We watch pipelines, coasts and fires for a regional agency. Our battery drones come home every few hours, and each change of watch loses the picture. We need a long-endurance fixed-wing drone that runs on a hydrogen fuel cell, with a driverless vehicle that brings it to flying speed on a paved strip and lets it go. It lands on the same strip without the vehicle. Its camera must see all round below and survive the landing. The set stands outdoors in full sun and travels by road.

We are a small unmanned-aircraft firm. We have a general workshop for sheet, wood, plastics, printing, machining and welding, and suppliers for laminates, castings, mouldings, electronics and standard parts.

| Item | Target or limit |
|---|---|
| Volume | 10 sets a year |
| Aircraft, fuelled | 50 kg |
| Aircraft and vehicle | 400 kg |
| Endurance | 24 h at 18 m/s |
| Flight left if the fuel cell stops | 15 min |
| Camera payload | 2 kg |
| Top speed | 25 m/s |
| Flight loads | 4 g, with a safety factor of 1.5 |
| Wingspan (hangar door) | 10.5 m at most |
| Longest piece on the road | 6 m at most |
| Vehicle with all its supports | 3.6 m long, 2.55 m wide at most |
| Release speed | 18 m/s |
| Strip for run, release and stop | 300 m |
| Sun | control surfaces stay free when 45 K warmer than at assembly |
| Refuelling | our 70 MPa dispenser, ISO 17268 H70 nozzle |
| Cost | €130,000 a set; €40,000 for all special tooling |

**Design reasoning**

**A day aloft on 1.2 kg of gas**

Endurance sets the layout, so I start with energy. At 70 MPa hydrogen packs about 40 g to the litre, and a 30-litre cylinder holds 1.2 kg. That is 40 kWh, or about 20 kWh after a fuel cell at 50%. Filling only to 35 MPa would need some 50 litres and over half a metre more pod, and the dispenser gives 70 MPa anyway.

I work with an aircraft of 58 kg, my estimate for the construction below, not with the 50 kg asked. It weighs 569 N. At an assumed lift-to-drag ratio of 22 the drag is 26 N. At 18 m/s, with 70% through motor and propeller and 50 W for electronics, that takes 26 × 18 / 0.7 + 50 = about 720 W, so 20 kWh lasts 28 hours.

That ratio needs span. I choose 9.2 m and 3.4 m² of wing. A handier 6 m wing of equal area adds 9 N of induced drag and cuts the flight to about 21 hours, which misses. Going to the 10.5 m limit saves only 1.5 N and raises the root bending by a seventh, which the joiner below can't take.

The cylinder, 240 mm across and 937 mm between its shoulders, lies in a pod 340 mm wide, close to the wing. The stack sits behind it, with battery and electronics ahead. A slim boom carries a T-tail. With low landing wheels, a tailplane on the boom would pass barely a hand's breadth over the runway.

The stack gives 1.2 kW, enough for cruise. Climbing at 1 m/s takes (468 + 569) / 0.7 + 50 = 1,530 W, so a 44 V, 7 Ah battery helps out. Alone, its 308 Wh fly the aircraft for about 26 minutes. The climb asks at most 3.1 N m at 4,500 rpm, and the direct-drive motor is rated at 5 N m.

**Skins without laminating moulds**

Carbon sandwich would be lightest. But there are 22 different formed shells and skins on the aircraft alone, and at ten sets a year each would need a laminating mould and hours of lay-up. The tooling aim rules that out. I vacuum-form ASA sheet over raised tools instead, 0.5 mm thick on the wing and 0.8 to 1.5 mm on the fuselage, and let bought carbon tubes carry the bending. Milled foam cores keep the wing's thin skins from buckling. The price is weight.

Flat frames, ribs and trays are laser-cut plywood, which needs no tools. Awkward joints, such as the firewall, wing centre, tips and fin root, are PA12 printed from powder, because each follows a tapering hull or holds tubes at odd angles.

At 6 g each wing lifts 1,710 N about 1.94 m out. Less some 7 kg of its own weight, 2,520 N m reach the joiner, a 38 x 25 mm tube. Its section modulus is 4,380 mm³, so the stress is 575 MPa; I take 600 MPa as the limit. The main spar, 44 x 36 mm, sees about 415 MPa averaged over its wall. A quarter of its plies lie at 45 degrees to carry torque, so the lengthwise plies see up to 415 / 0.75 = about 550 MPa. A 38 mm bore would save 0.7 kg, but put 680 MPa on them, which is too much. This needs a load test. Aluminium yokes hand the load from tube to tube.

The fuselage hangs from the wing by a 12 mm plywood shelf and four M5 screws. The boom tube, 40 x 37 mm, takes about 200 N from the tail 2.4 m behind its root: 480 N m, or 285 MPa.

**Surfaces that grow in the sun**

A flap is 2,012 mm of ASA on a steel hinge wire. ASA grows 85 microns a metre and kelvin. I locate each surface at one lug and let it slide on the other. The far end of a flap then moves 1.346 × 85 × 45 / 1000 = 5.15 mm, and its gap is 6 mm.

Each surface has its own servo, with arm and horn of equal length. Hinge moment is air pressure times span times chord squared, times a coefficient. At 25 m/s that makes about 3.3 N m for the rudder and 2.7 N m for a flap, which get servos rated at 3.6 N m. An aileron asks about 1.7 N m and gets 2 N m; the elevators need less.

**Getting to 18 m/s, and down again**

The propeller is 760 mm across, and on its wheels the nose stands only about 325 mm up. Legs long enough for a turning propeller would drag for 24 hours to serve one minute. As the vehicle does the take-off, I keep an 80 mm belly wheel, a tail wheel and a light outrigger under each wingtip. The blades fold 45 degrees aft, and the controller parks them level. Parked upright they would clear the runway by less than 30 mm with both wheels down, but strike it with the tail up: their tips reach 286 mm below the axis, the belly wheel 252. So the parking has to be proved before release. The camera turret draws up 88 mm into the belly.

On the vehicle the aircraft rests in two padded saddles, with a padded head under each wing. A pin beside the belly wheel drops into a slotted catch, which pushes and brakes the aircraft. A hook closes over a ball bearing on that pin. Its roof is an arc centred 1 mm past the pivot, so lift draws it shut even without power. With 300 N of lift, opening costs about 0.3 N m plus friction, and the servo is rated at 2 N m.

The vehicle is a welded steel frame on two sprung rigid axles. Four springs of 13 N/mm give about 2.4 Hz, soft enough to spare the saddles. A bought transaxle with a 10 kW motor drives the rear wheels. For about 396 kg, the run at rated power is mv³/3P = 396 × 5,832 / 30,000 = 77 m before drag. Two seconds for release add 36 m, and a stop at 0.8 g another 21 m. Steering in place asks perhaps 80 N m. The 2 kN actuator on a 100 mm arm gives at least 167 N m at full lock. The brake unit applies all four brakes when its feed is cut.

**Gas, wires and getting at things**

The receptacle sits in a cup in the right flank, with a short steel pipe to the tank valve. Relief and purge leave through the belly. A leak sensor sits under the crown of the stack's bay, and at 1% hydrogen the stack's controller closes the tank valve. Air enters under the nose, passes through the frames and the stack, and leaves by louvres behind the wing. Leads run through holes in frames and ribs, and down the boom.

Frames, sills and tubes are bonded first and the shells close round them. The tank goes in through the hatch, then its yoke, then the nose tray with battery and electronics. The wings slide onto the joiner, held by two M4 screws a side. The stack comes out through a door in the flank.

**What it comes to**

- Aircraft mass: missed, about 58 kg against 50. The excess follows from formed sheet. Carbon skins would save part of that: would you pay for their moulds, or take the extra weight?
- Whole set: to be proved on the scales, with little margin; 58 kg of aircraft and 338 kg of vehicle make about 396 kg against 400. A run takes some 0.03 kWh, so the vehicle carries a high-current battery of 1.4 kWh and 20 kg. One of 7.2 kWh would give more runs a charge, but at 72 kg it would bring the set to 448 kg.
- Endurance: to be tested; 28 h calculated on an assumed drag.
- Flight on battery: to be tested; 26 min calculated.
- Payload: to be tested. The 60 N lift drive raises 2 kg in level flight, but at 4 g its brake must hold. The turret drawn weighs 1.2 kg; one of 2 kg adds 0.8 kg to the masses above.
- Camera view: met only in part. The propeller's disc comes into the picture down to about 15 degrees under the horizon ahead, and the belly wheel down to 5 degrees aft. Clearing them takes a longer turret stroke: do you need that, or will this view do? For landing the turret draws up inside the belly.
- Top speed: to be tested. The servos are sized for it, the rudder's barely, with 3.6 N m rated and 6 peak for an estimated 3.3, but the drag rises to about 40 N, and 40 × 25 / 0.7 + 50 = 1,480 W is more than the stack gives, so the battery must help.
- Flight loads: to be tested, with little margin in the wing tubes: about 550 MPa in the main spar and 575 in the joiner, against 600.
- Span: met, 9.2 m of 10.5. Longest piece: met, 5.2 m of 6.
- Vehicle: met, 3.16 m long of 3.6, and 2.28 m over the wing supports of 2.55.
- Release speed: to be tested; the drive tops out at 20 m/s.
- Strip: to be tested; 134 m before drag.
- Sun: met. Flaps and ailerons move 5.2 mm in 6, elevators 1.5 in 2.5, the rudder 2.7 in more than 10, and the sliding lugs at most 2.6 in 4.
- Refuelling: to be tested. The receptacle is an H70, but the cup leaves the nozzle a bore of only 60 mm. If yours doesn't go in, the cup must be wider.
- Volume: not shown. The processes need no hard tooling, but the workshop hours for 10 sets a year have to be worked out.
- Cost: not costed, neither the €130,000 a set nor the €40,000 of tooling. Formed sheet, bought tubes and printed joints serve it, but quotes for parts and forming tools must be added up before release.

I accept some awkward points. The belly and tail wheels have neither springs nor brakes. So each set comes with a net, 16 m wide and 2 m high, which is raised for every landing 30 m before the strip's end, with nobody behind it. Its two tape brakes, one at each end, pull 350 N each. To stop an aircraft that rolls too far, even from 18 m/s, each pays out 58 × 18² / (2 × 700) = 13.4 m of tape. The tapes pull aslant at first, so the aircraft runs up to √(21.4² − 8²) = about 20 m; their pull has to be tested. The shock of an unsprung touchdown on keel and camera isn't worked out yet; that sum and a drop test must show whether the wheel's fork needs a spring. The tank comes out only after the nose tray. The flight battery's clamp has its nuts under that tray, so the tray comes out for the battery as well. An aileron's hinge wire comes out only with the bonded wingtip off, and the vehicle's battery only with the deck off.

The model that follows shows aircraft and vehicle, without the net. Spar, net, propeller parking and touchdown hold up the release: you get no aircraft to fly before all four are tested.

design.py (build123d, millimetres) builds the pieces and their assembly, and ends with product, the parts list, where each made piece names the folder of its shop programs. Its other words: bodies: what moves as one, the first standing still; joins: how the copies of a body hold; joints: a tree, each at 0 in the pose drawn; stops: copies that meet at the end of a range; loops: pins that close a linkage; rolls: how it runs on the floor; springs: their two ends; cables: drawn only; order: each copy with the way it comes from, and how far; show: about six seconds of the product at work; along: threaded on before the wire is fixed; yearly: how many are made in a year; spec: the ratings, loads, sizes and flows of such a product; drives: what moves each axis; tools: tool points with their payload; balances: it walks, flies, swims or balances. Part 1 of 6:

FILE: design.py
"""Hydrogen fuel cell fixed-wing drone of about 58 kg, just off the cradle of its driverless launch vehicle."""

import functools
import math
from collections import defaultdict, namedtuple

from build123d import *


LEFT, RIGHT = 1, -1
SIDES = (LEFT, RIGHT)
UPPER, LOWER = 1, -1
BASE = (Align.CENTER, Align.CENTER, Align.MIN)
TOP = (Align.CENTER, Align.CENTER, Align.MAX)
SEAM = 0.09  # half the bond line between two shells
BOND = 0.12  # bond line round frames, ribs and blocks

# ---- Attitude. Aircraft sizes count from the spinner's tip: x to the left wing, y aft, z up from the nose-to-tail line.
PITCH, BANK, CRADLE_PITCH = 9.5, 1.45, 2.5
WHEEL_Y = 1860  # main wheel, just ahead of the centre of gravity
DATUM = (0, 1330, 1856)  # the nose-to-tail line over the main wheel, in flight
LIFT_OFF = 190
AIR = Pos(DATUM) * Rot(-PITCH, 0, 0) * Rot(0, BANK, 0) * Pos(0, -WHEEL_Y, 0)
CRADLED = Pos(0, 0, -LIFT_OFF) * Pos(DATUM) * Rot(-CRADLE_PITCH, 0, 0) * Pos(0, -WHEEL_Y, 0)

HULL = [  # inside the shell: y, half width, height, depth
    (100, 39, 37, 40), (140, 50, 52, 50), (280, 83, 99, 79), (450, 115, 149, 99), (700, 145, 201, 119), (1000, 162, 239, 134),
    (1400, 169, 261, 144), (1800, 165, 250, 149), (2200, 149, 213, 147), (2600, 122, 167, 135), (3000, 94, 119, 113),
    (3400, 71, 84, 93), (3800, 55, 63, 75), (4300, 43, 49, 57), (4800, 32, 33, 41), (5230, 11, 11, 12)]
FULLNESS, DRAFT = 0.58, 0.05
POD_WALL, CENTRE_WALL, BOOM_WALL, SKIN, WING_SKIN, TAILPLANE_SKIN = 1.2, 1.5, 1.0, 0.8, 0.5, 1.0
NOSE_Y, HATCH_Y, CENTRE_Y, BOOM_Y, TAIL_Y, END_Y, LENGTH = 140, 420, 1500, 2900, 4250, 5185, 5200
WING_BAY = (0, 1841, 124, 214, 12)  # x, y, width, length, corner radius
AIR_INLET, MOTOR_INLET = (0, 530, 70, 120, 20), (0, 182, 56, 56, 14)
CAMERA_Y, CAMERA_PORT = 930, 132
VENT = (2540, 78, 64, 70, 14)  # y, z, length, height, corner radius
HATCH_SCREWS, HATCH_SCREW_Z, HATCH_BLOCK, FLANK_LEAN = [445 + 206 * k for k in range(6)], 15, (18, 10), 5.5  # along both sills; block: length, depth
DOME = [(515, 5, 166), (540, 24, 200), (570, 36, 230), (610, 42, 244), (660, 41, 240), (720, 31, 228), (790, 6, 219)]  # y, half width, top
DOME_LENS_Z, DOME_LEAD_Y = 212, 640
BLADE_ANTENNA_Y, CHIN_ANTENNA_Y, ANTENNA_STUD = 825, 262, 6.5
ARMING = (576, -20, 12)  # y, z, hole
FILL_PORT, FILL_CUP, FILL_FLOOR_X, FILL_CAP_X = (2122, 48, 68), (60, 64, 4), -84, -136  # y, z, hole; cup: bore, cap seat, floor
RELIEF_Y, PURGE_Y, HOSE_HOLE = 2115, 2380, 8  # where the tank's thermal relief and the stack's purge leave the belly
STACK_BAY, STACK_LAP, STACK_DOOR_T = (2321, 26, 250, 168, 10), (11, 22), 1.5  # in the right flank: y, z, length, height, corner radius
BELLY_NOTCH = (-149, 40, 3.6)  # the bay's share of the belly, routed from below: x, width, turn
STACK_DOOR_SCREWS = [(STACK_BAY[0] + y, STACK_BAY[1] + end * (STACK_BAY[3] + STACK_LAP[1]) / 2) for end in (UPPER, LOWER) for y in (-105, 0, 105)]

# ---- Inside the fuselage
TANK_Z, TANK_D, TANK_FRONT, TANK_REAR, TANK_BOSS, COLLAR = 45, 240, 1120, 2057, 40, 5
# The tank lies in two foam collars and is pressed into its rear seat by a foam buffer, which gives the 3.3 mm that it grows when filled. It slides out forward and up, through the hatch
TANK_NOSE, TANK_SEAT, TANK_BUFFER, TANK_WAY = 30, (130, 154), (100, 18), [(0, -540, 0), (0, -115, 45), (0, 0, 330)]  # seat: bore, outside; buffer: outside, free thickness
TANK_YOKE_T, TANK_YOKE_SCREWS, TANK_FRAME_TOP = 12, [(x, z) for x in (141, -141) for z in (30, 62)], 80
SEAM_H, STRINGER_W, SILL_W = 12, 7, 12  # plywood strips that both shells lap on, along the seam from the nose frame to the tail frame
TRAY_SCREWS, TRAY_SCREW_IN = (472, 700, 890, 1036), 16
LONGERON = (98, -72, 12, 10)  # x, z, outside, inside
LONGERON_Y = (1105, 2462)
BOOM_TUBE = (-4, 40, 37, 2458, 4870)  # z, outside, inside, from, to
LOOM = (128, -26, 22)  # x, z, hole
TAIL_LOOM_Z = -38
FIREWALL_Y, MOUNT_T, MOUNT_PCD = 215, 4, 80  # motor and mount come out through the nose
FIREWALL_HOLES, MOTOR_LEAD_Z = [(0, 0, 54), (47, 0, 24), (0, 52, 30)], -42
NOSE_TRAY_Z, STACK_TRAY_Z, SHELF_Z, TRAY_T, SHELF_T = 6, -60, 184, 4, 12  # undersides
SHELF_HALF_W = (92, 78)  # front and rear: the fuselage hangs from the wing by this shelf
TAB_X, TAB_W = 42, 30
# holes: x, z, d, on both sides; tabs: underside and thickness of the trays that it takes; seam: depth of its notches for sills or stringers
Frame = namedtuple("Frame", "y t holes tabs seam", defaults=(0,))
TANK_RING = (0, TANK_Z, TANK_D + 2 * COLLAR + 0.2)
TUBE_SEAT, LONGERON_SEAT = (0, BOOM_TUBE[0], BOOM_TUBE[1] + 0.2), (*LONGERON[:2], LONGERON[2] + 0.2)
SADDLE_HOLES = [LONGERON_SEAT, (0, -108, 30), (50, -101, 30)]  # a half frame lies in the belly over each of the cradle's saddles
REAR_SADDLE_FRAME_W = 230  # it ends short of the stack door's lower rail
FRAMES = {
    "Nose frame": Frame(HATCH_Y, 6, [(0, 74, 100), (0, -44, 70), (68, -26, 36), (74, 44, 32)], []),
    "Tank frame": Frame(1111, 12, [TANK_RING, LONGERON_SEAT, LOOM, (0, -109, 32), (48, -101, 30), *[(*at, 6.5) for at in TANK_YOKE_SCREWS]], [], SILL_W),
    "Front saddle frame": Frame(1210, 6, [TANK_RING, *SADDLE_HOLES], []),
    "Hatch frame": Frame(CENTRE_Y, 6, [TANK_RING, LONGERON_SEAT, LOOM, (0, 210, 56), (66, 192, 44), (0, -112, 44), (52, -104, 40)], [], SILL_W),
    "Front main frame": Frame(1700, 6, [TANK_RING, LONGERON_SEAT, LOOM, (0, 222, 40), (86, 178, 32), (56, -104, 40)], [(SHELF_Z, SHELF_T)], STRINGER_W),
    "Rear main frame": Frame(2060, 6, [(0, TANK_Z, TANK_SEAT[0]), LONGERON_SEAT, LOOM, (0, 150, 44), (82, 128, 54), (113, 48, 50), (56, -102, 40)],
                             [(SHELF_Z, SHELF_T), (STACK_TRAY_Z, TRAY_T)], STRINGER_W),
    "Rear saddle frame": Frame(2253, 6, SADDLE_HOLES, []),
    "Stack frame": Frame(2460, 4, [TUBE_SEAT, LONGERON_SEAT, (62, 36, 78), (0, TAIL_LOOM_Z, 10)], [(STACK_TRAY_Z, TRAY_T)], STRINGER_W),
    "Middle boom frame": Frame(3550, 4, [TUBE_SEAT, (0, TAIL_LOOM_Z, 10), (0, 44, 36), (0, -64, 26)], [], STRINGER_W),
    "Tail frame": Frame(TAIL_Y, 6, [TUBE_SEAT, (0, TAIL_LOOM_Z, 10)], [])}
SPLICE_L, SPLICE_WALL, SPLICE_WEB = 34, 3.5, 3
TANK_YOKE_Y = FRAMES["Tank frame"].y - FRAMES["Tank frame"].t / 2  # its rear face
SILL_END = FRAMES["Front main frame"].y - FRAMES["Front main frame"].t / 2  # the sills run on through the hatch frame, and tie the nose to the centre shells
STRINGERS = {  # from, to, width, sides
    "Sill": (HATCH_Y + 3, SILL_END, SILL_W, SIDES), "Left stringer": (SILL_END, BOOM_Y - SPLICE_L / 2, STRINGER_W, (LEFT,)),
    "Right front stringer": (SILL_END, STACK_BAY[0] - STACK_BAY[2] / 2 - 4, STRINGER_W, (RIGHT,)),
    "Right rear stringer": (STACK_BAY[0] + STACK_BAY[2] / 2 + 4, BOOM_Y - SPLICE_L / 2, STRINGER_W, (RIGHT,)), "Boom stringer": (BOOM_Y + SPLICE_L / 2, TAIL_Y - 3, STRINGER_W, SIDES)}
WING_BOLTS = [(x, y) for y in (1760, 1932) for x in (35, -35)]
KEEL_TOP, KEEL_LEDGE, KEEL_BOTTOM, KEEL_SCREWS = -86, -118, -166, (WHEEL_Y - 70, WHEEL_Y + 70)
KEEL_W, KEEL_LEDGE_W, KEEL_WEB = 56, 30, 6  # an I-beam; the main frames stand on its ledges
PILOT = 2.2  # for the 2.9 tapping screws
M3_SINK = 6.72  # ISO 10642
BATTERY_Y, BATTERY, BATTERY_PAD = 555, (90, 200, 68), 3
BATTERY_SCREWS = [(x, BATTERY_Y + y) for x in (55, -55) for y in (-45, 75)]
BOARD_Y, BOARD, BOARD_T, BOARD_GAP = 745, (140, 110), 1.6, 6
BOARD_PLUGS = {"battery +": (-46, -20), "battery -": (-46, -42), "motor +": (10, -20), "motor -": (10, -42), "stack": (-48, 14), "servos": (50, -31),
               "autopilot": (-34, 49), "gimbal": (-10, 49), "modem": (29, 49)}
BOARD_HOLES = [(x, y) for x in (65, -65) for y in (-50, 50)]
Unit = namedtuple("Unit", "x y size")  # a boxed unit with a lug at each end
CONTROLLER, MODEM, SERVO_SUPPLY = Unit(0, 520, (50, 100, 22)), Unit(72, 900, (60, 90, 20)), Unit(72, 1034, (40, 60, 18))
CONVERTER, CONVERTER_AT = Unit(0, 0, (80, 120, 32)), Pos(0, BOARD_Y, NOSE_TRAY_Z) * Rot(0, 0, 90) * Rot(0, 180, 0)  # across, under the tray, in the air from the inlet
AUTOPILOT, RECEIVER = Unit(-72, 890, (56, 90, 26)), (-72, 1030)
GIMBAL_SCREWS = [(x, CAMERA_Y + y) for x in (22, -22) for y in (-10, 60)]
GIMBAL_BALL_Z, GIMBAL_STROKE = -90, 88  # below the tray
TRAY_PASS, TRAY_WINDOWS = [(0, 672, 22), (0, 840, 20)], [(104, 775, 40, 130), (126, 970, 30, 80), (0, 1034, 60, 60)]
STACK_Y, STACK = 2310, (196, 190, 160)
LEAK_SENSOR, LEAK_SENSOR_Z = Unit(0, 0, (20, 20, 12)), 207  # on the rear main frame, under the crown of the stack's bay
STACK_SCREWS = [(x, STACK_Y + y) for x in (60, -60) for y in (-80, 80)]

# ---- Propeller
SPINNER_D, SPINNER_L, BACKPLATE = 100, 137, (96, 2)  # the backplate carries the rim
MOTOR_D, MOTOR_PCD, HUB_PCD, HUB_R, HUB_SLOT, HUB_SPIGOT = 63, 44, 20, 4, (20, 3.5), (10, 4)  # slot: depth, corner radius
HUB, BLADE_ROOT, BLADE_PIN, BLADE_HOLE, BLADE_PITCH = (140, 26, 20), 10, 60, 5.1, 406  # the pins stand outside the nose
BLADE_FOLD = 45  # folded, the blades pass the chin antenna, and their tips stay clear of the runway with both wheels on it
BLADE = [(73, 18, 9), (98, 30, 8), (140, 52, 7), (200, 60, 5.5), (270, 50, 4), (340, 32, 2.6), (380, 12, 1.4)]  # radius, chord, thickness

# ---- Flying surfaces. A panel's x runs along its hinge line, y aft, z up from the skins' parting.
Panel = namedtuple("Panel", "length root tip hinge_z")  # root, tip: chord ahead of the hinge, height and depth inside the skin
PANEL_L = 2030
INNER = Panel(PANEL_L, (360, 40, 20), (330, 37, 18), 4)
OUTER = Panel(PANEL_L, INNER.tip, (185, 21, 12), 4)
TAILPLANE = Panel(520, (235, 17, 17), (170, 13.5, 13.5), 0)
FIN = Panel(800, (666, 22, 22), (382, 17, 17), 0)
CREST, SHROUD, SHROUD_END, SHROUD_SLOPE = 0.33, (-22, 11.6), -6, 0.075
WEB_Y, WEB_T, RIB_T, SERVO_RIB_T, LUG_R, WIRE_D = -20, 2, 3, 6, 5.5, 2
LEAD_HOLE = (-35, 9)  # y, d
Surface = namedtuple("Surface", "length chord notches")  # notches: hinge lugs, from the middle
# A surface is located at its first lug alone. Sliding lugs and end gaps take its growth in the sun: 85 microns a metre and kelvin, 5.2 mm at a flap's far end for 45 K
NOSE_R, END_PLAY, LUG_PLAY, FLAP_GAP, ELEVATOR_GAP = 10, 0.25, 4, 6, 2.5
NOTCH_W, HINGE_SLEEVE, THRUST_WASHER_D = RIB_T + 2 * LUG_PLAY, (3, 2.2), 6  # the sleeve leads the wire from lug to lug: outside, bore
FLAP = Surface(PANEL_L - 2 * (RIB_T + FLAP_GAP), 80, (-340, 340))  # flaps and ailerons are alike
ELEVATOR = Surface(TAILPLANE.length - 1.5 * RIB_T - 2 * ELEVATOR_GAP, 80, (-130, 130))
RUDDER = Surface(FIN.length, 170, (-300, 300))
SURFACES = {"Flap": FLAP, "Elevator": ELEVATOR, "Rudder": RUDDER}
ELEVATOR_X = RIB_T / 2 + ELEVATOR_GAP + ELEVATOR.length / 2
HORN_SLOT, ARM_SLOT = (0, 14.5, 4, 29), (0, -65, 6, 46)  # x, y, width, length
SERVO_BAY, COVER_LAP, COVER_T = (18, -76, 60, 72, 8), 8, 0.5  # from the horn toward the tip: x, y, width, length, corner radius
WING_AT, INCIDENCE, ROOT_X, INNER_DIHEDRAL, KNEE_DIHEDRAL, KNEE_GAP = (0, 2045, 230), 3, 169, 1.1, 2.1, 1.7
Tube = namedtuple("Tube", "d bore start end")
MAIN_SPAR = Tube(44, 36, (0, -210, 9.5), (PANEL_L, -210, 9.5))  # its bias plies carry the torque between the joiner's yokes
OUTER_SPAR = Tube(24, 17, (-215, -125, 13), (PANEL_L + 60, -125, 4.5))
JOINER = Tube(38, 25, (-485, -150, 12), (485, -150, 12))
TAIL_SPAR = Tube(14, 12, (-560, -125, 0), (560, -125, 0))
FIN_SPAR = Tube(20, 17, (6, -150, 0), (850, -150, 0))
TONGUES, TONGUE, TONGUE_SCREW_X = ((-285, 9), (-75, 6)), (28, 16, 12), 152
TIP = [(0, 0, 0, 0, 1), (70, 2, 0, 0, 0.96), (150, 5, 2, 4, 0.88), (225, 12, 14, 16, 0.76), (285, 26, 48, 42, 0.6), (330, 42, 100, 54, 0.43), (358, 58, 148, 60, 0.25)]  # x, y, z, cant, scale
TAIL_TIP = [(0, 0, 0, 0, 1), (50, 1, 0, 0, 0.95), (100, 3, 0, 0, 0.86), (150, 9, 0, 0, 0.7), (182, 18, 0, 0, 0.52), (200, 30, 0, 0, 0.28)]
TIP_WALL, TAIL_TIP_WALL, TIP_LAMP, TIP_WEB = 1.7, 1.3, (112, -162, 2), (90, -130, 70, 4)  # web: x, y, length, thickness
LEG_AT, LEG_RAKE, LEG_D, LEG_L = (30, -150, 10), 6, 8, 352
SMALL_WHEEL, FORK_CROWN = (50, 16), 32
FIN_AT, FIN_LEAN, FIN_TOP, FIN_TRIM, FIN_BLEND = (0, 5022, 34), 7, 845, 10, 9
FIN_SOCKET, CAP_SOCKET, TAIL_SHOE = (86, (60, 30), (36, 28)), (85, (44, 30)), (4886, 4992, 2.5)  # depth and sections round the spar; shoe: from, to, wall
NOSE_ROD, NOSE_RODS = 4, {"Fin nose rod": (FIN, 100, 850), "Tailplane nose rod": (TAILPLANE, 10, 515)}  # back the seams of the leading edges
TAILPLANE_AT, TAIL_BOLTS, TAIL_LEAD_Y, TAIL_FOOT, TAIL_SOLE = (0, 4895, 884), (-165, -80), -45, -22, (31, 14)
PITOT_AT = (0, 4585, FIN_TOP + 8)
TAIL_WHEEL_AT, MAIN_WHEEL_Z, MAIN_WHEEL = (0, 4950, -98), -212, (80, 28)
FORK, FORK_WALL, FORK_MITRE, FORK_HOLE, LATCH_PIN = (40, 170, 60), 3, 35, 8.2, (-50, -26)  # pin: from the middle of the fork's back
SLEEVES_M8 = {"Fork spacer": (12, FORK[0] - 2 * FORK_WALL), "Latch collar": (20, 5), "Latch sleeve": (12, 11), "Roller washer": (12, 2)}  # outside, length
ROLLER = (22, 7)  # 608 bearing, which the hook rolls off

# ---- Servo linkage, alike on all surfaces and on the latch: a parallelogram
ARM, ARM_RAKE, LINK, ARM_T, SERVO_SEAT = 35, 13, 68, 3, -14.3
SERVO_CASE, SERVO_MID, SERVO_EARS = (40.4, 20), -10.1, [(x, y) for x in (-34.85, 14.65) for y in (-5, 5)]
SERVO_TORQUE = {"Servo": (2, 3.2), "Strong servo": (3.6, 6)}  # rated and peak, N m
HORN_EYE = (ARM * math.sin(math.radians(ARM_RAKE)), -ARM * math.cos(math.radians(ARM_RAKE)))
SERVO_RIB_X = SERVO_SEAT - SERVO_RIB_T / 2
MID = PANEL_L / 2
JOINER_RIB_X, STUB_RIB_X, YOKE_T, YOKE_RIM = 300, PANEL_L - 200, {"joiner yoke": 10, "stub yoke": 6}, 9  # yokes hand one tube's load to the next
Rib = namedtuple("Rib", "panel x kind")
RIBS = {
    "Root rib": Rib(INNER, RIB_T / 2, "root lug"), "Root yoke": Rib(INNER, RIB_T + YOKE_T["joiner yoke"] / 2, "joiner yoke"),
    "Joiner rib": Rib(INNER, JOINER_RIB_X, "joiner"), "Joiner yoke": Rib(INNER, JOINER_RIB_X + (RIB_T + YOKE_T["joiner yoke"]) / 2, "joiner yoke"),
    "Inner rib A": Rib(INNER, MID + FLAP.notches[0], "lug"), "Flap servo rib": Rib(INNER, MID + SERVO_RIB_X, "servo"), "Inner rib B": Rib(INNER, MID + FLAP.notches[1], "lug"),
    "Stub rib": Rib(INNER, STUB_RIB_X, "stub"), "Stub yoke": Rib(INNER, STUB_RIB_X + (RIB_T + YOKE_T["stub yoke"]) / 2, "stub yoke"),
    "Knee yoke": Rib(INNER, PANEL_L - RIB_T - YOKE_T["stub yoke"] / 2, "stub yoke"), "Knee rib": Rib(INNER, PANEL_L - RIB_T / 2, "stub lug"),
    "Outer rib A": Rib(OUTER, RIB_T / 2, "lug"), "Outer rib C": Rib(OUTER, MID + FLAP.notches[0], "lug"),
    "Aileron servo rib": Rib(OUTER, MID + SERVO_RIB_X, "servo"), "Outer rib D": Rib(OUTER, MID + FLAP.notches[1], "lug"),
    "Tip rib": Rib(OUTER, PANEL_L - RIB_T / 2, "lug"),
    "Inner elevator rib": Rib(TAILPLANE, ELEVATOR_X + ELEVATOR.notches[0], "lug"), "Elevator servo rib": Rib(TAILPLANE, ELEVATOR_X + SERVO_RIB_X, "servo"),
    "Outer elevator rib": Rib(TAILPLANE, ELEVATOR_X + ELEVATOR.notches[1], "lug"), "Tailplane rib": Rib(TAILPLANE, TAILPLANE.length - RIB_T / 2, "lug"),
    "Lower fin rib": Rib(FIN, FIN.length / 2 + RUDDER.notches[0], "lug"), "Rudder servo rib": Rib(FIN, FIN.length / 2 + SERVO_RIB_X, "servo"),
    "Upper fin rib": Rib(FIN, FIN.length / 2 + RUDDER.notches[1], "lug")}
YOKES = [name for name, rib in RIBS.items() if rib.kind in YOKE_T]
# Cores of XPS, 28 kg/m3, fill the wing: they hold its skins against buckling to 1% strain, close the leading edge and bear the cradle's pads
CORE_SPAN, CORE_NOSE, CORE_REAR, CORE_R = {INNER: (14, PANEL_L - 11), OUTER: (4, PANEL_L - 4)}, 2, -41, 10
RIB_RIM, RIB_SLOT, SERVO_POCKET = 12, 11, (MID - 10, -70, 130, 80, 8, 14.8)  # pocket: x, y, length, width, corner radius, height

# ---- Launch vehicle: y from the front axle, z from the ground
WHEELBASE, TYRE_D, TYRE_W, RIM_D, WHEEL_FACE, WHEEL_PCD, HUB_NOSE = 2120, 490, 130, 305, 590, 100, 66
AXLE_Z = TYRE_D / 2
HALF_WIDTH, PANEL_T, SILL_Z, DECK_Z, DECK_T = 650, 1.5, 185, 627, 3
FASCIA_Y, FASCIA_WALL, FASCIA_R, FASCIA_EDGE = -380, 3, 36, 26
FASCIA = [(165, 0), (172, 92), (250, 110), (473, 110), (538, 96), (545, 0)]  # z, depth
COWL_AT, COWL_TILT, COWL_WALL, COWL_EDGE = (0, -484, 548), 6.2, 3, 45
COWL = [(-484, 548, 0), (-478, 868, 115), (40, 975, 400), (312, 975, 60), (372, 641, 0)]  # y, z, radius
COWL_SCREWS, COWL_SCREW_Z, COWL_DRAFT = (260, 720), 13, 3
COWL_SEAM_X, COWL_SEAM_R, COWL_SEAM_DEPTH = 560, 13, 3  # a round groove along each edge of the roof
NUT_HOLE, NUT_HEAD, NUT_L, WASHER_T, SQUEEZE = 7, (10, 1), 12, 2, 0.25  # M5 rivet nuts, and the rubber washers of their screws
HEAD_LAMP, HEAD_LAMP_D, SIDE_LAMP, FRONT_CAMERA_Z = (460, 364), 158, (540, 657), 385
LAMP_SCREWS = [(x, z) for x in (68, -68) for z in (68, -68)]
ROOF_ANTENNAS, ROOF_Y, WHIP, STOP_BUTTON = (-470, 0, 470), 150, (130, -190), (250, 840)
BED_FRONT, BED_REAR, BED_CORNER, REAR_SKIRT_Z = 385, 2570, 45, 220
FRONT_ARCH, REAR_ARCH, FLARE_W = (50, 245, 315), (2125, 305, 285), 55  # y, z, radius
BROW = [(-376, 168), (-290, 562), (340, 630)]
LIP_Z, LIP = 158, (170, 105, 15, 1330)  # flat, nose, droop, width
DOOR, DOOR_LAP, GASKET_T = (1090, 315, 700, 190), 30, 1.5  # gives the way to the battery's bolts and plug; the battery itself is lifted out with the deck off
DOOR_SCREWS = [(y * (DOOR[2] - DOOR_LAP) / 2, z * (DOOR[3] - DOOR_LAP) / 2) for y in (-1, 0, 1) for z in (-1, 1)]
DOOR_LOCK_Z, DOOR_LOCK_L, CAM_T = -40, 16, 2  # from the door's middle
DECK_PASS, COIL = (270, 1850), (858, 140)  # the latch lead's hole, and the height and radius of its spare turns
RAIL_X, RAIL, RAIL_Z, RAIL_Y = 320, (40, 80, 3), 405, (-446, 2540)
FLOOR_Z = 285  # bumper beam and cross members hang from the rails
SQUARE = (40, 40, 2)
BEARERS, STAYS, CROSS_MEMBERS, LIP_HANGER_Y = (420, 1090, 1760, 2480), (-345, 420, 1760), (660, 1280), -345
FASCIA_SCREWS = [(x, FLOOR_Z + z) for x in (280, -280) for z in (20, 60)]
KINGPIN_X, BOSS_L, BOSS_BORE, EAR_GAP, EAR_T, STEER_ARM_T, WEB_X, KNUCKLE_WEB_T = 470, 86.6, 23, 90, 10, 15, 32, 12
TRACK_EYE, RAM_EYE, RAM_L = (-22, 140), (0, -100), 290  # from the kingpin
BEARINGS_X, STUB_COLLAR, HUB_FLANGE = (530, 590), 33, (130, 16)  # 6205 bearings
BRAKE_DISC, CALIPER_BOLTS = (200, 4), [(x, 96) for x in (20, -20)]  # from the stub axle
# Each axle swings on two arms, and carries the chassis on two coil-over dampers. The arms' twist and their rubber bushes let it roll
SWING, SWING_ARM, SWING_END, SWING_EYE, SWING_SLEEVE = 560, (60, 30, 3), 30, (32, 25, 36), (18, 12.2)  # axle to pivot; section; beyond the pivot; eye: outside, bore, length
CASTER, AXLE_PAD, AXLE_BOLTS, PIVOT_PLATE = 5, 40, (-48, 48), (120, 220, 5)  # pad: over the transaxle's axis; plate: width, height over the pivot, thickness
DAMPER_X, DAMPER_Y, DAMPER_L, DAMPER_TRAVEL, DAMPER_SLEEVE, DAMPER_LUG_T = 395, 60, 200, 35, (14, 10.2, 28), 6  # travel: each way
SPRING_WIRE, SPRING_D, SPRING_COILS, SPRING_FREE, SPRING_L, SPRING_SEAT = 7, 62, 11, 183, 135, 28  # 13 N/mm and 620 N as fitted: 2.4 Hz with the aircraft on board
TRACTION_BATTERY, PACK_BOLT_X = (190, 560, 170), 65
DASH, DASH_Y, DASH_T, GROMMET = (660, 560), 60, 4, 30
DRIVE_CONTROLLER, COMPUTER, CONTACTOR_BOX = Unit(-200, 0, (160, 240, 75)), Unit(10, 0, (150, 200, 60)), Unit(210, 0, (130, 180, 90))
BRAKE_UNIT = Unit(255, -205, (90, 100, 90))
DASH_UNITS = {"Drive controller": DRIVE_CONTROLLER, "Vehicle computer": COMPUTER, "Contactor box": CONTACTOR_BOX, "Brake unit": BRAKE_UNIT}

# ---- Cradle
SKID_X, SKID_Y = 590, (395, 2560)
SKID_Z = DECK_Z + DECK_T
BEAM_TOP = SKID_Z + 2 * SQUARE[1]
FRONT_POST, LATCH_POST, REAR_POST = (700, 1500), (1400, 1190), (1690, 1455)  # y, top
BEAMS = (FRONT_POST[0], LATCH_POST[0], REAR_POST[0], SKID_Y[1] - SQUARE[0] / 2)
CROSSBAR_Z, BRACE, BRACE_REACH, STAY_TOP = 1388, (30, 30, 3), 400, 1120
STRUT_Y, STRUT_FOOT, STRUT_L, STRUT_ANGLE = 1365, 790, 935, 45
STRUT_CLAMPS, CLAMP, ROD_D, ROD_WALL, ROD_RISE, ROD = (610, 750, 915), (30, 35, 25), 20, 2, 15, (590, 1500)
PAD_L, PAD_D = 200, 34
SADDLE_W, SADDLE_T, SADDLE_R, SADDLE_PAD, SADDLE_STEM, SADDLE_BOLTS = 392, 12, 300, 8, (70, 220), (-70, -200)
SADDLE_Z = (1552, 1500)  # the hollow of each pad
HOOK_L, HOOK_T, HOOK_OPEN, HOOK_NECK, LATCH_PLATE_T, CATCH_T, LATCH_PLAY = 120, 5, 60, 16, 6, 8, 1
HOOK_LIP, PAST_CENTRE = 9, 1  # the roof's reach beyond the roller, and its centre beside the pivot
LATCH_BOLTS, LATCH_BOX, LATCH_BOX_SCREWS = [(1320, CROSSBAR_Z), (1400, CROSSBAR_Z), (1400, 1165)], (100, 125, 46), ((-70, -62), (-145, 10))


# ---- Places
def facing(origin, z, x=None):
    return Plane(origin, x_dir=x, z_dir=z).location


def point(place, *at):
    return (place * Pos(*at)).position


def way(place, *along):
    return point(place, *along) - place.position


CENTRE = Pos(WING_AT) * Rot(-INCIDENCE, 0, 0)
FIN_FRAME = Pos(FIN_AT) * Rot(FIN_LEAN, 0, 0) * Rot(0, -90, 0)
TAIL_FRAME = Pos(TAILPLANE_AT)
COWL_FRAME = Pos(COWL_AT) * Rot(COWL_TILT, 0, 0)
FORK_FRAME = Pos(0, WHEEL_Y, KEEL_BOTTOM)
HOOK_AT = point(CRADLED * FORK_FRAME, 0, *LATCH_PIN) + Vector(SQUARE[0] / 2 + LATCH_PLATE_T - SERVO_SEAT, 0, -HOOK_L)
LATCH = Pos(HOOK_AT) * Rot(90, 0, 0)
REAR_RISE = AXLE_PAD + SWING_ARM[0] / 2  # the rear arms lie on the transaxle's pads, and fall toward their pivots
REAR_REACH = math.sqrt(SWING ** 2 - REAR_RISE ** 2)
FRONT_AXLE = Pos(0, 0, AXLE_Z) * Rot(-CASTER, 0, 0)
REAR_AXLE = Pos(0, WHEELBASE, AXLE_Z) * Rot(math.degrees(math.asin(REAR_RISE / SWING)), 0, 0)
AXLES = {"front": (FRONT_AXLE, 1), "rear": (REAR_AXLE, -1)}  # its frame, and the way along y to its pivots


def inner_frame(side):
    return CENTRE * Pos(side * ROOT_X, 0, 0) * Rot(0, -side * INNER_DIHEDRAL, 0)


def outer_frame(side):
    return inner_frame(side) * Pos(side * (PANEL_L + KNEE_GAP), 0, 0) * Rot(0, -side * KNEE_DIHEDRAL, 0)


def tip_frame(side):
    return outer_frame(side) * Pos(side * (PANEL_L + 2 * SEAM), 0, 0)


def leg_place(side):
    """The top of an outrigger's leg, in the wing tip."""
    return Pos(side * LEG_AT[0], *LEG_AT[1:]) * Rot(0, side * (INNER_DIHEDRAL + KNEE_DIHEDRAL), 0) * Rot(LEG_RAKE, 0, 0)


def along_tube(tube, side=LEFT):
    start, end = (Vector(side * p[0], *p[1:]) for p in (tube.start, tube.end))
    return facing(start, end - start)


def crossing(tube, x, seen=Location()):
    """Where a tube passes the station x of a panel; seen: the tube's frame in the panel's."""
    a, b = point(seen, *tube.start), point(seen, *tube.end)
    at = a + (b - a) * ((x - a.X) / (b.X - a.X))
    return at.Y, at.Z


def rib_thickness(name):
    return {**YOKE_T, "servo": SERVO_RIB_T}.get(RIBS[name].kind, RIB_T)


# ---- The hull's shape
@functools.cache
def hull_curve():
    return Edge.make_spline([Vector(*row[1:]) for row in HULL], parameters=[row[0] for row in HULL]).geom_adaptor()


def station(y, out=0.0):
    """Half width, height and depth at y, so far outside the shell's inner face."""
    here, ahead, behind = (hull_curve().Value(y + step).Coord() for step in (0, -0.5, 0.5))
    return [size + out * math.hypot(1, b - a) for size, a, b in zip(here, ahead, behind)]


def quarter(wide, high):
    return [(wide, 0), (wide - math.copysign(DRAFT * FULLNESS * high, wide), FULLNESS * high), (FULLNESS * wide, high), (0, high)]


def quarters(y, out, halves, sides=SIDES):
    wide, high, deep = station(y, out)
    return [Edge.make_bezier(*[(x, y, z) for x, z in quarter(side * wide, high if half == UPPER else -deep)]) for half in halves for side in sides]


def closed(*edges):
    """One open run of edges, shut by a straight line."""
    run = Wire(edges)
    return run if run.is_closed else Wire([*edges, Edge.make_line(run @ 1, run @ 0)])


def stations(front, rear):
    count = max(6, round((rear - front) / (45 if front < HATCH_Y else 90)))
    return [front + (rear - front) * k / count for k in range(count + 1)]


@functools.cache
def hull(front, rear, out=0.0, halves=(UPPER, LOWER), sides=SIDES):
    return Solid.make_loft([closed(*quarters(y, out, halves, sides)) for y in stations(front, rear)])


def hull_shell(front, rear, half, wall):
    rings = []
    for y in stations(front + SEAM, rear - SEAM):
        rims = [Edge.make_line((side * station(y)[0], y, 0), (side * station(y, wall)[0], y, 0)) for side in SIDES]
        rings.append(Wire([*quarters(y, wall, (half,)), *quarters(y, 0, (half,)), *rims]))
    return Solid.make_loft(rings)


def on_crown(y, half, out):
    """A place on the top or bottom line of the hull, its z pointing outward."""
    ahead, here, behind = (half * station(y + step)[1 if half == UPPER else 2] for step in (-1, 0, 1))
    return facing((0, y, here + half * SEAM), (0, -half * (behind - ahead) / 2, half), (1, 0, 0)) * Pos(0, 0, out)


def on_flank(y, z, side, out):
    """A place on the side of the hull, its z pointing outward."""
    def flank(y, z):
        arc = quarters(y, 0, (UPPER if z > 0 else LOWER,), (side,))[0].geom_adaptor()
        return min((arc.Value(k / 2000).Coord() for k in range(2001)), key=lambda p: abs(p[2] - z))
    here = Vector(flank(y, z))
    return facing(here, (Vector(flank(y + 5, z)) - Vector(flank(y - 5, z))).cross(Vector(flank(y, z + 5)) - Vector(flank(y, z - 5))) * side) * Pos(0, 0, out)


def under(x, y):
    """The place on the belly's inner face under a point of the plan."""
    arc = quarters(y, 0, (LOWER,), (LEFT,))[0].geom_adaptor()
    return on_flank(y, min((arc.Value(k / 2000).Coord() for k in range(2001)), key=lambda p: abs(p[0] - abs(x)))[2], LEFT if x > 0 else RIGHT, 0)


def half_width(y, z):
    """Of the shells' inner face, at that height."""
    wide, high, deep = station(y)
    poles, low, top = quarter(wide, high if z > 0 else -deep), 0, 1

    def at(t, k):
        return sum(weight * pole[k] for weight, pole in zip(((1 - t) ** 3, 3 * t * (1 - t) ** 2, 3 * t * t * (1 - t), t ** 3), poles))

    for _ in range(20):
        low, top = (low, (low + top) / 2) if abs(at((low + top) / 2, 1)) > abs(z) else ((low + top) / 2, top)
    return at(low, 0)


def seam_x(y):
    """The outer edge of sills and stringers."""
    return min(half_width(y, half * (SEAM_H / 2 - SEAM)) for half in (UPPER, LOWER)) - 0.03


def hatch_seats():
    """Where each hatch screw meets the shell's inner face: y up, z level and outward."""
    def seat(y, side):
        ahead, here, behind = (half_width(y + step, HATCH_SCREW_Z) for step in (-0.5, 0, 0.5))
        return facing((side * here, y, HATCH_SCREW_Z), (side, ahead - behind, 0), (behind - ahead, side, 0))

    return [seat(y, side) for side in SIDES for y in HATCH_SCREWS]


def hatch_screws(out):
    return [seat * Rot(-FLANK_LEAN, 0, 0) * Pos(0, 0, out) for seat in hatch_seats()]


def tray_screws(sides=SIDES):
    return [(side * round(seam_x(y) - TRAY_SCREW_IN), y) for side in sides for y in TRAY_SCREWS]


# ---- The panels' shape
def panel_sizes(panel, x):
    return [a + (b - a) * x / panel.length for a, b in zip(panel.root, panel.tip)]


def shroud_height(y):
    return SHROUD[1] - (y - SHROUD[0]) * SHROUD_SLOPE


def aerofoil(panel, x, half, out=0.0, end=SHROUD_END, lift=0.0):
    """Poles of one face of the section at x, from the leading edge to y = end: nose, back and shroud."""
    ahead, high, deep = panel_sizes(panel, abs(x) if panel is TAILPLANE else x)
    top, rear = (high if half == UPPER else deep) + out + lift, half * panel.hinge_z + out + lift
    crest = CREST * (ahead + FLAP.chord) - ahead
    run, knee = SHROUD[0] - crest, SHROUD[0] - 0.3 * (SHROUD[0] - crest)
    curves = [[(-ahead - out, 0), (-ahead - out, 0.55 * top), (0.4 * crest - 0.6 * (ahead + out), top), (crest, top)],
              [(crest, top), (crest + 0.45 * run, top), (knee, rear + shroud_height(knee)), (SHROUD[0], rear + SHROUD[1])],
              [(SHROUD[0], rear + SHROUD[1]), (end, rear + shroud_height(end))]]
    return [[(y, half * z) for y, z in poles] for poles in curves]


def edges_at(x, curves):
    return [(Edge.make_bezier if len(poles) > 2 else Edge.make_line)(*[(x, *pole) for pole in poles]) for poles in curves]


def panel_body(panel, xs, halves, out=0.0, end=SHROUD_END, side=LEFT):
    """The solid under one skin, or between both."""
    rings = []
    for x in xs:
        curves = [poles for half in halves for poles in aerofoil(panel, x, half, out, end)]
        foot = [[curves[2][1], (end + 3, 0)]] if len(halves) == 1 else []
        rings.append(closed(*edges_at(side * x, curves + foot)))
    return Solid.make_loft(rings, ruled=True)


def servo_bay(horn_x, side=LEFT):
    return side * (horn_x + SERVO_BAY[0]), SERVO_BAY[1]


def cover_place(panel, horn_x, side=LEFT, wall=WING_SKIN):
    """Where a servo's cover lies on the lower skin, its x toward the tip."""
    def skin(x, y):
        back = Edge.make_bezier(*[(side * x, *pole) for pole in aerofoil(panel, x, LOWER, wall + SEAM + BOND + COVER_T / 2)[1]]).geom_adaptor()
        return Vector(min((back.Value(k / 2000).Coord() for k in range(2001)), key=lambda p: abs(p[1] - y)))
    x, y = horn_x + SERVO_BAY[0], SERVO_BAY[1]
    outward = skin(x + 20, y) - skin(x - 20, y)
    return facing(skin(x, y), outward.cross(skin(x, y + 10) - skin(x, y - 10)), outward) * Pos(0, 0, -COVER_T / 2)


def panel_skin(panel, xs, half, side=LEFT, wall=WING_SKIN):
    rings = []
    for x in xs:
        outer, inner = aerofoil(panel, x, half, wall), aerofoil(panel, x, half)
        rings.append(Wire(edges_at(side * x, [*outer, [outer[2][1], inner[2][1]], *inner, [inner[0][0], outer[0][0]]])))
    return Solid.make_loft(rings, ruled=True)


def whole_section(panel, x, wall=0.0, size=1.0):
    """The section with its trailing part, where no flap runs; with a wall, the room inside."""
    end, wall, skin = 40 if wall else FLAP.chord, wall / size, WING_SKIN if panel is OUTER else SKIN
    thick = SKIN + SHROUD[1] * (FLAP.chord - end) / (FLAP.chord - SHROUD[0]) - wall
    curves = []
    for half in (UPPER, LOWER):
        nose, back, _ = aerofoil(panel, x, half, skin - wall)
        curves += [nose, back, [back[-1], (end, panel.hinge_z + half * thick)]]
    return closed(*edges_at(0, [[(size * y, size * z) for y, z in poles] for poles in curves]))


def tip_body(panel, rows, side=LEFT, wall=0.0):
    return Solid.make_loft([Pos(side * x, y, z) * Rot(0, -side * cant, 0) * whole_section(panel, panel.length, wall, size) for x, y, z, cant, size in rows])


def wedge(surface, r, tip_r, end=None):
    """Half of a control surface's section, round the nose and along the flank: three points of the arc, then the flank's end."""
    apex = surface.chord - SKIN
    lean = math.asin((r - tip_r) / apex)
    shoulder, tail = (r * math.sin(lean), r * math.cos(lean)), (apex + tip_r * math.sin(lean), tip_r * math.cos(lean))
    if end:
        tail = (end, shoulder[1] - (end - shoulder[0]) * math.tan(lean))
    return (-r, 0), (-r * math.sqrt(0.5), r * math.sqrt(0.5)), shoulder, tail


def flat_face(curves):
    """The face inside a run of curves, lying in XY."""
    return Face(closed(*[(Edge.make_bezier if len(poles) > 2 else Edge.make_line)(*poles) for poles in curves]))


def both_sides(holes):
    return sorted({(side * x, *rest) for x, *rest in holes for side in SIDES})


def lugs(unit):
    return [(unit.x, unit.y + end * (unit.size[1] / 2 + 8)) for end in (-1, 1)]


# ======== Fuselage shells
def make_nose_cowl():
    with BuildPart() as cowl:
        add(hull_shell(NOSE_Y, HATCH_Y, UPPER, POD_WALL))
    return cowl.part


def hatch_holes():
    return [*[(place, 5) for place in hatch_screws(0)], (on_crown(DOME_LEAD_Y, UPPER, 0), 8), (on_crown(BLADE_ANTENNA_Y, UPPER, 0), ANTENNA_STUD)]


def nose_belly_holes():
    return [(on_crown(CHIN_ANTENNA_Y, LOWER, 0), ANTENNA_STUD), (on_flank(*ARMING[:2], LEFT, 0), ARMING[2] + 0.3)]


def centre_back_holes():
    return [(place, 4.5) for place in door_screws(UPPER, 0)]


def centre_belly_holes():
    """The holes under the stack let a key reach its screws, and drain its water."""
    return [*[(facing(on_crown(y, LOWER, 0).position, (0, 0, -1)), 5.5) for y in KEEL_SCREWS], *[(on_crown(y, LOWER, 0), HOSE_HOLE) for y in (RELIEF_Y, PURGE_Y)],
            *[(place, 4.5) for place in door_screws(LOWER, 0)], *[(under(*at), 8) for at in STACK_SCREWS]]


def stack_bay(laps=(0, 0)):
    """The opening that the stack slides out through, or the outline of its door."""
    y, z, long, high, r = STACK_BAY
    with BuildPart() as bay:
        with BuildSketch(Plane.YZ.offset(-60)):
            with Locations((y, z)):
                RectangleRounded(long + 2 * laps[0], high + 2 * laps[1], r + laps[0])
        extrude(amount=-120)
    return bay.part


def fill_place(x):
    return facing((x, *FILL_PORT[:2]), (RIGHT, 0, 0))


def pierce(holes):
    for place, d in holes:
        add(place * Solid.make_cylinder(d / 2, 16, Plane.XY.offset(-8)), mode=Mode.SUBTRACT)


def make_hatch():
    with BuildPart() as hatch:
        add(hull_shell(HATCH_Y, CENTRE_Y, UPPER, POD_WALL))
        pierce(hatch_holes())
    return hatch.part


def make_nose_belly():
    with BuildPart() as belly:
        add(hull_shell(NOSE_Y, CENTRE_Y, LOWER, POD_WALL))
        with BuildSketch(Plane.XY.offset(-20)):
            for inlet in (AIR_INLET, MOTOR_INLET):
                with Locations(inlet[:2]):
                    RectangleRounded(*inlet[2:])
            with Locations((0, CAMERA_Y)):
                Circle(CAMERA_PORT / 2)
        extrude(amount=-140, mode=Mode.SUBTRACT)
        pierce(nose_belly_holes())
    return belly.part


def make_centre_back():
    bay = stack_bay()
    with BuildPart() as back:
        add(hull_shell(CENTRE_Y, BOOM_Y, UPPER, CENTRE_WALL))
        add(bay, mode=Mode.SUBTRACT)
        with BuildSketch(Plane.XY.offset(190)):
            with Locations(WING_BAY[:2]):
                RectangleRounded(*WING_BAY[2:])
        extrude(amount=100, mode=Mode.SUBTRACT)
        with BuildSketch(Plane.YZ):
            with Locations(VENT[:2]):
                RectangleRounded(*VENT[2:])
        extrude(amount=150, both=True, mode=Mode.SUBTRACT)
        with Locations(fill_place(0)):
            Cylinder(FILL_PORT[2] / 2, 200, align=BASE, mode=Mode.SUBTRACT)
        pierce(centre_back_holes())
    return back.part


def make_centre_belly():
    x, wide, turn = BELLY_NOTCH
    with BuildPart() as belly:
        add(hull_shell(CENTRE_Y, BOOM_Y, LOWER, CENTRE_WALL))
        with BuildSketch():
            with Locations((x, STACK_BAY[0])):
                RectangleRounded(wide, STACK_BAY[2], STACK_BAY[4], rotation=-turn)
        extrude(amount=100, both=True, mode=Mode.SUBTRACT)
        pierce(centre_belly_holes())
    return belly.part


def round_stack(out):
    return hull(STACK_BAY[0] - STACK_BAY[2], STACK_BAY[0] + STACK_BAY[2], out, sides=(RIGHT,))


def make_stack_door():
    outline, seat = stack_bay(STACK_LAP), CENTRE_WALL + BOND
    with BuildPart() as door:
        add(outline)
        add(round_stack(seat + STACK_DOOR_T), mode=Mode.INTERSECT)
        add(round_stack(seat), mode=Mode.SUBTRACT)
        pierce([(on_flank(*at, RIGHT, 0), 4.4) for at in STACK_DOOR_SCREWS])
    return door.part


def door_screws(half, out):
    return [on_flank(y, z, RIGHT, out) for y, z in STACK_DOOR_SCREWS if z * half > 0]


def make_door_rail(half):
    """Stiffens the bay's upper or lower edge, and takes the door's screws."""
    y, z, long, high, _ = STACK_BAY
    with BuildPart() as rail:
        with Locations((-120, y, z + half * (high + STACK_LAP[1]) / 2)):
            Box(120, long + 2 * STACK_LAP[0], STACK_LAP[1])
        add(round_stack(-4), mode=Mode.SUBTRACT)
        with Locations(*door_screws(half, -2)):
            Cylinder(5, 6, align=TOP)
        add(round_stack(-BOND), mode=Mode.INTERSECT)
        with Locations(*door_screws(half, -0.6)):
            Cylinder(2.5, 12, mode=Mode.SUBTRACT)
            Cylinder(2.25, 16, mode=Mode.SUBTRACT)
    return rail.part


def make_boom_shell(half):
    with BuildPart() as shell:
        add(hull_shell(BOOM_Y, TAIL_Y, half, BOOM_WALL))
    return shell.part


def tail_body(side, out, past, end):
    """Half of the tail cone and the fin as one solid; past: how far it runs beyond the shell's ends."""
    fin = FIN_FRAME * panel_body(FIN, (-60, FIN.length + 160), (-side,), out, end)
    fin = fin & Solid.make_box(200, 1000, FIN_TOP + past - 2, Plane((-100, TAIL_Y, 2)))
    body = hull(TAIL_Y + SEAM - past, END_Y + past, out, sides=(side,)).fuse(fin).solid()
    root = [edge for edge in body.edges() if side * (edge @ 0.5).X > 1 and (edge @ 0.5).Z > 10 and 10 < edge.bounding_box().size.Y and edge.bounding_box().max.Z < FIN_AT[2] + 20]
    return body.fillet(FIN_BLEND - out, root)


def fin_trim():
    """The cut that opens the fin's rear edge for the rudder's nose: x, y, length and width in the fin's frame."""
    return FIN.length / 2 + 30, SHROUD_END + FIN_TRIM / 2, FIN.length + 100, FIN_TRIM


def make_tail_shell(side):
    with BuildPart() as shell:
        add(tail_body(side, SKIN, 0, -1))
        add(tail_body(side, 0, 3, 1), mode=Mode.SUBTRACT)
        with BuildSketch(Plane(FIN_FRAME)):
            with Locations(fin_trim()[:2]):
                SlotOverall(*fin_trim()[2:])
            if side == LEFT:
                with Locations(servo_bay(FIN.length / 2)):
                    RectangleRounded(*SERVO_BAY[2:])
        extrude(amount=40, both=True, mode=Mode.SUBTRACT)
    return shell.part


def make_tail_plug():
    with BuildPart() as plug:
        add(hull(END_Y - 12, END_Y + 0.2, -BOND))
        rim = closed(*quarters(END_Y + 0.2, SKIN, (UPPER, LOWER)))
        add(Solid.make_loft([rim, closed(*quarters(END_Y + 9, -2, (UPPER, LOWER))), closed(*quarters(LENGTH, -8, (UPPER, LOWER)))]))
    return plug.part


def make_vent(side):
    """The lined, louvred outlet of the stack's air."""
    y, z, long, high, r = VENT
    with BuildPart() as vent:
        with BuildSketch(Plane.YZ.offset(side * 70)):
            with Locations((y, z)):
                RectangleRounded(long - 2 * BOND, high - 2 * BOND, r - BOND)
                RectangleRounded(long - 3, high - 3, r - 1.5, mode=Mode.SUBTRACT)
                with GridLocations(long / 6, 1, 5, 1):  # too close for a finger
                    Rectangle(1.2, high - 2)
        extrude(amount=side * 80)
        add(hull(y - 60, y + 60, CENTRE_WALL + 1.2, (UPPER,)), mode=Mode.INTERSECT)
        add(hull(y - 60, y + 60, -16, (UPPER,)), mode=Mode.SUBTRACT)
    return vent.part


def dome_body(wall=0.0):
    rings = []
    for y, wide, top in DOME[1:-1] if wall else DOME:
        foot = station(y)[1] - 22
        rings.append(closed(*[Edge.make_bezier(*[(x, y, foot + z) for x, z in quarter(side * (wide - 1.3 * wall), top - foot - 1.5 * wall)]) for side in SIDES]))
    return Solid.make_loft(rings)


def make_dome():
    with BuildPart() as dome:
        add(dome_body())
        add(dome_body(1.6), mode=Mode.SUBTRACT)
        with Locations(facing((0, DOME[1][0] + 6, DOME_LENS_Z), (0, 1, 0))):
            Cylinder(10, 24, align=BASE)
            Cylinder(7.1, 60, mode=Mode.SUBTRACT)
            Cylinder(9.2, 30, align=TOP, mode=Mode.SUBTRACT)
        add(hull(DOME[0][0] - 20, DOME[-1][0] + 20, POD_WALL + BOND + SEAM, (UPPER,)), mode=Mode.SUBTRACT)
    return dome.part


def make_hatch_block():
    """Stands on the sill, its face leaning with the flank."""
    (long, deep), high, lean = HATCH_BLOCK, HATCH_SCREW_Z - SEAM_H / 2, Rot(-FLANK_LEAN, 0, 0) * Pos(0, 0, -0.4)
    with BuildPart() as block:
        with Locations((0, 0, -deep)):
            Box(long, 2 * high, 2 * deep, align=BASE)
        split(bisect_by=Plane(lean), keep=Keep.BOTTOM)
        with Locations(lean):
            CounterBoreHole(2.25, 2.5, 6)
    return block.part

def make_port_collar():
    """Stiffens the edge of the camera's port."""
    front, rear = CAMERA_Y - CAMERA_PORT, CAMERA_Y + CAMERA_PORT
    with BuildPart() as collar:
        with Locations((0, CAMERA_Y, -60)):
            Cylinder(CAMERA_PORT / 2 + 12, 100, align=TOP)
        add(hull(front, rear, -2, (LOWER,)), mode=Mode.SUBTRACT)
        with Locations((0, CAMERA_Y, -60)):
            Cylinder(CAMERA_PORT / 2 + 3, 100, align=TOP)
            Cylinder(CAMERA_PORT / 2 + 0.5, 100, align=TOP, mode=Mode.SUBTRACT)
        add(hull(front - 5, rear + 5, -14, (LOWER,)), mode=Mode.SUBTRACT)
        add(hull(front, rear, SEAM - BOND, (LOWER,)), mode=Mode.INTERSECT)
    return collar.part


def make_fill_cup():
    """The recess in the flank that the filling nozzle goes into; the receptacle stands on its floor."""
    bore, seat, floor = FILL_CUP
    with BuildPart() as cup:
        with Locations(fill_place(FILL_FLOOR_X + floor)):
            Cylinder(FILL_PORT[2] / 2 - BOND, 100, align=BASE)
            Hole(8.25)
        for x, d in ((FILL_FLOOR_X, bore), (FILL_CAP_X, seat)):
            with Locations(fill_place(x)):
                Cylinder(d / 2, 100, align=BASE, mode=Mode.SUBTRACT)
        add(hull(FILL_PORT[0] - 60, FILL_PORT[0] + 60, CENTRE_WALL + 0.6, (UPPER,)), mode=Mode.INTERSECT)
    return cup.part


# ======== Frames and trays
def frame_place(y, t):
    return Pos(0, y + t / 2, 0) * Rot(90, 0, 0)


def make_frame(name):
    y, t, holes, tabs, seam = FRAMES[name]
    least = [min(pair) for pair in zip(station(y - t / 2, -BOND), station(y + t / 2, -BOND))]
    with BuildPart() as frame:
        with BuildSketch():
            add(flat_face([quarter(side * least[0], size) for size in (least[1], -least[2]) for side in SIDES]))
            for x, z, d in both_sides(holes):
                with Locations((x, z)):
                    Circle(d / 2, mode=Mode.SUBTRACT)
            for z, thick in tabs:
                with Locations(*[(side * TAB_X, z + thick / 2) for side in SIDES]):
                    Rectangle(TAB_W + 0.2, thick + 0.3, mode=Mode.SUBTRACT)
            if seam:
                with Locations(*[(side * (min(seam_x(y - t / 2), seam_x(y + t / 2)) - seam - BOND + 10), 0) for side in SIDES]):
                    Rectangle(20, SEAM_H + 0.2, mode=Mode.SUBTRACT)
            if "main" in name:
                with Locations((0, KEEL_LEDGE - 30)):
                    Rectangle(KEEL_LEDGE_W + 0.3, 60, mode=Mode.SUBTRACT)
            if name == "Rear main frame":
                with Locations(*[(x, LEAK_SENSOR_Z) for _, x in lugs(LEAK_SENSOR)]):
                    Circle(PILOT / 2, mode=Mode.SUBTRACT)
            if name == "Tank frame":  # open upward, for the tank
                with Locations((0, TANK_Z + 100)):
                    Rectangle(TANK_RING[2], 200, mode=Mode.SUBTRACT)
                split(bisect_by=Plane.XZ.offset(-TANK_FRAME_TOP), keep=Keep.TOP)
            if name == "Rear saddle frame":
                Rectangle(REAR_SADDLE_FRAME_W, 400, mode=Mode.INTERSECT)
            if "saddle" in name:
                split(bisect_by=Plane.XZ.offset(-STACK_TRAY_Z), keep=Keep.TOP)
        extrude(amount=t, dir=(0, 0, 1))
    return frame.part


def make_stringer(name):
    """Follows the left flank, and is turned over for the right. A sill has lobes for the nuts of the nose tray."""
    front, rear, wide, _ = STRINGERS[name]
    edge = [(seam_x(y), y) for y in stations(front + BOND, rear - BOND)]
    with BuildPart() as stringer:
        with BuildSketch():
            with BuildLine():
                outer, inner = Spline(*edge), Spline(*[(x - wide, y) for x, y in edge])
                for end in (0, 1):
                    Line(outer @ end, inner @ end)
            make_face()
            if name == "Sill":
                with Locations(*tray_screws((LEFT,))):
                    Circle(12)
                    Circle(3.25, mode=Mode.SUBTRACT)
        extrude(amount=SEAM_H, dir=(0, 0, 1))
    return stringer.part


def make_tank_yoke():
    """Its hole is the sliding seat of the tank's front boss."""
    (x, low), (_, high) = TANK_YOKE_SCREWS[:2]
    with BuildPart() as yoke:
        with BuildSketch() as outline:
            half = [(35, TANK_Z - 56), (x + 12, low - 13), (x + 12, high + 13), (35, TANK_Z + 56)]
            Polygon(*half, *[(-u, v) for u, v in reversed(half)], align=None)
            fillet(outline.vertices(), 8)
            with Locations((0, TANK_Z)):
                Circle(TANK_BOSS / 2 + 0.25, mode=Mode.SUBTRACT)
            with Locations(*TANK_YOKE_SCREWS):
                Circle(2.75, mode=Mode.SUBTRACT)
        extrude(amount=TANK_YOKE_T)
    return yoke.part


def make_tank_seat():
    """Bears on the tank's rear dome; along z from the frame's face, forward."""
    with BuildPart() as seat:
        with BuildSketch(Plane.XZ):
            with BuildLine():
                dome = Bezier(*tank_dome())
                Polyline(dome @ 1, (TANK_D / 2, 0), dome @ 0)
            make_face()
            with Locations((sum(TANK_SEAT) / 4, 0)):
                Rectangle((TANK_SEAT[1] - TANK_SEAT[0]) / 2, 100, mode=Mode.INTERSECT)
        revolve(axis=Axis.Z)
    return seat.part


def tank_dome():
    return [(28, 0), (85, 6), (TANK_D / 2, 45), (TANK_D / 2, 105)]


def bulkhead(front, web_y, web, holes):
    """A hoop that follows the hull's taper, with a web across it."""
    with BuildPart() as hoop:
        add(hull(front, front + SPLICE_L, SEAM / 2 - BOND))
        with BuildPart(mode=Mode.SUBTRACT):
            add(hull(front - 2, front + SPLICE_L + 2, -SPLICE_WALL))
            with Locations((0, web_y + web / 2, 0)):
                Box(400, web, 400, mode=Mode.SUBTRACT)
        for x, z, d in both_sides(holes):
            with Locations(facing((x, web_y + web, z), (0, -1, 0))):
                Cylinder(d / 2, web, align=BASE, mode=Mode.SUBTRACT)
    return hoop.part


def make_boom_frame():
    hoop = bulkhead(BOOM_Y - SPLICE_L / 2, BOOM_Y - SPLICE_WEB / 2, SPLICE_WEB, [TUBE_SEAT, (0, TAIL_LOOM_Z, 10), (0, 72, 64), (0, -82, 44), (60, 0, 44)])
    with BuildPart() as frame:
        add(hoop)
        with Locations(facing((0, BOOM_Y, BOOM_TUBE[0]), (0, 1, 0))):  # the hub that the boom tube is bonded in
            Cylinder(TUBE_SEAT[2] / 2 + SPLICE_WEB, SPLICE_L - 10)
            Cylinder(TUBE_SEAT[2] / 2, SPLICE_L, mode=Mode.SUBTRACT)
    return frame.part


def make_firewall():
    arm = MOUNT_PCD / 2 * math.sqrt(0.5)
    return bulkhead(FIREWALL_Y + MOUNT_T, FIREWALL_Y + MOUNT_T, 6, [*FIREWALL_HOLES, (0, MOTOR_LEAD_Z, 20), (arm, arm, 5), (arm, -arm, 5)])
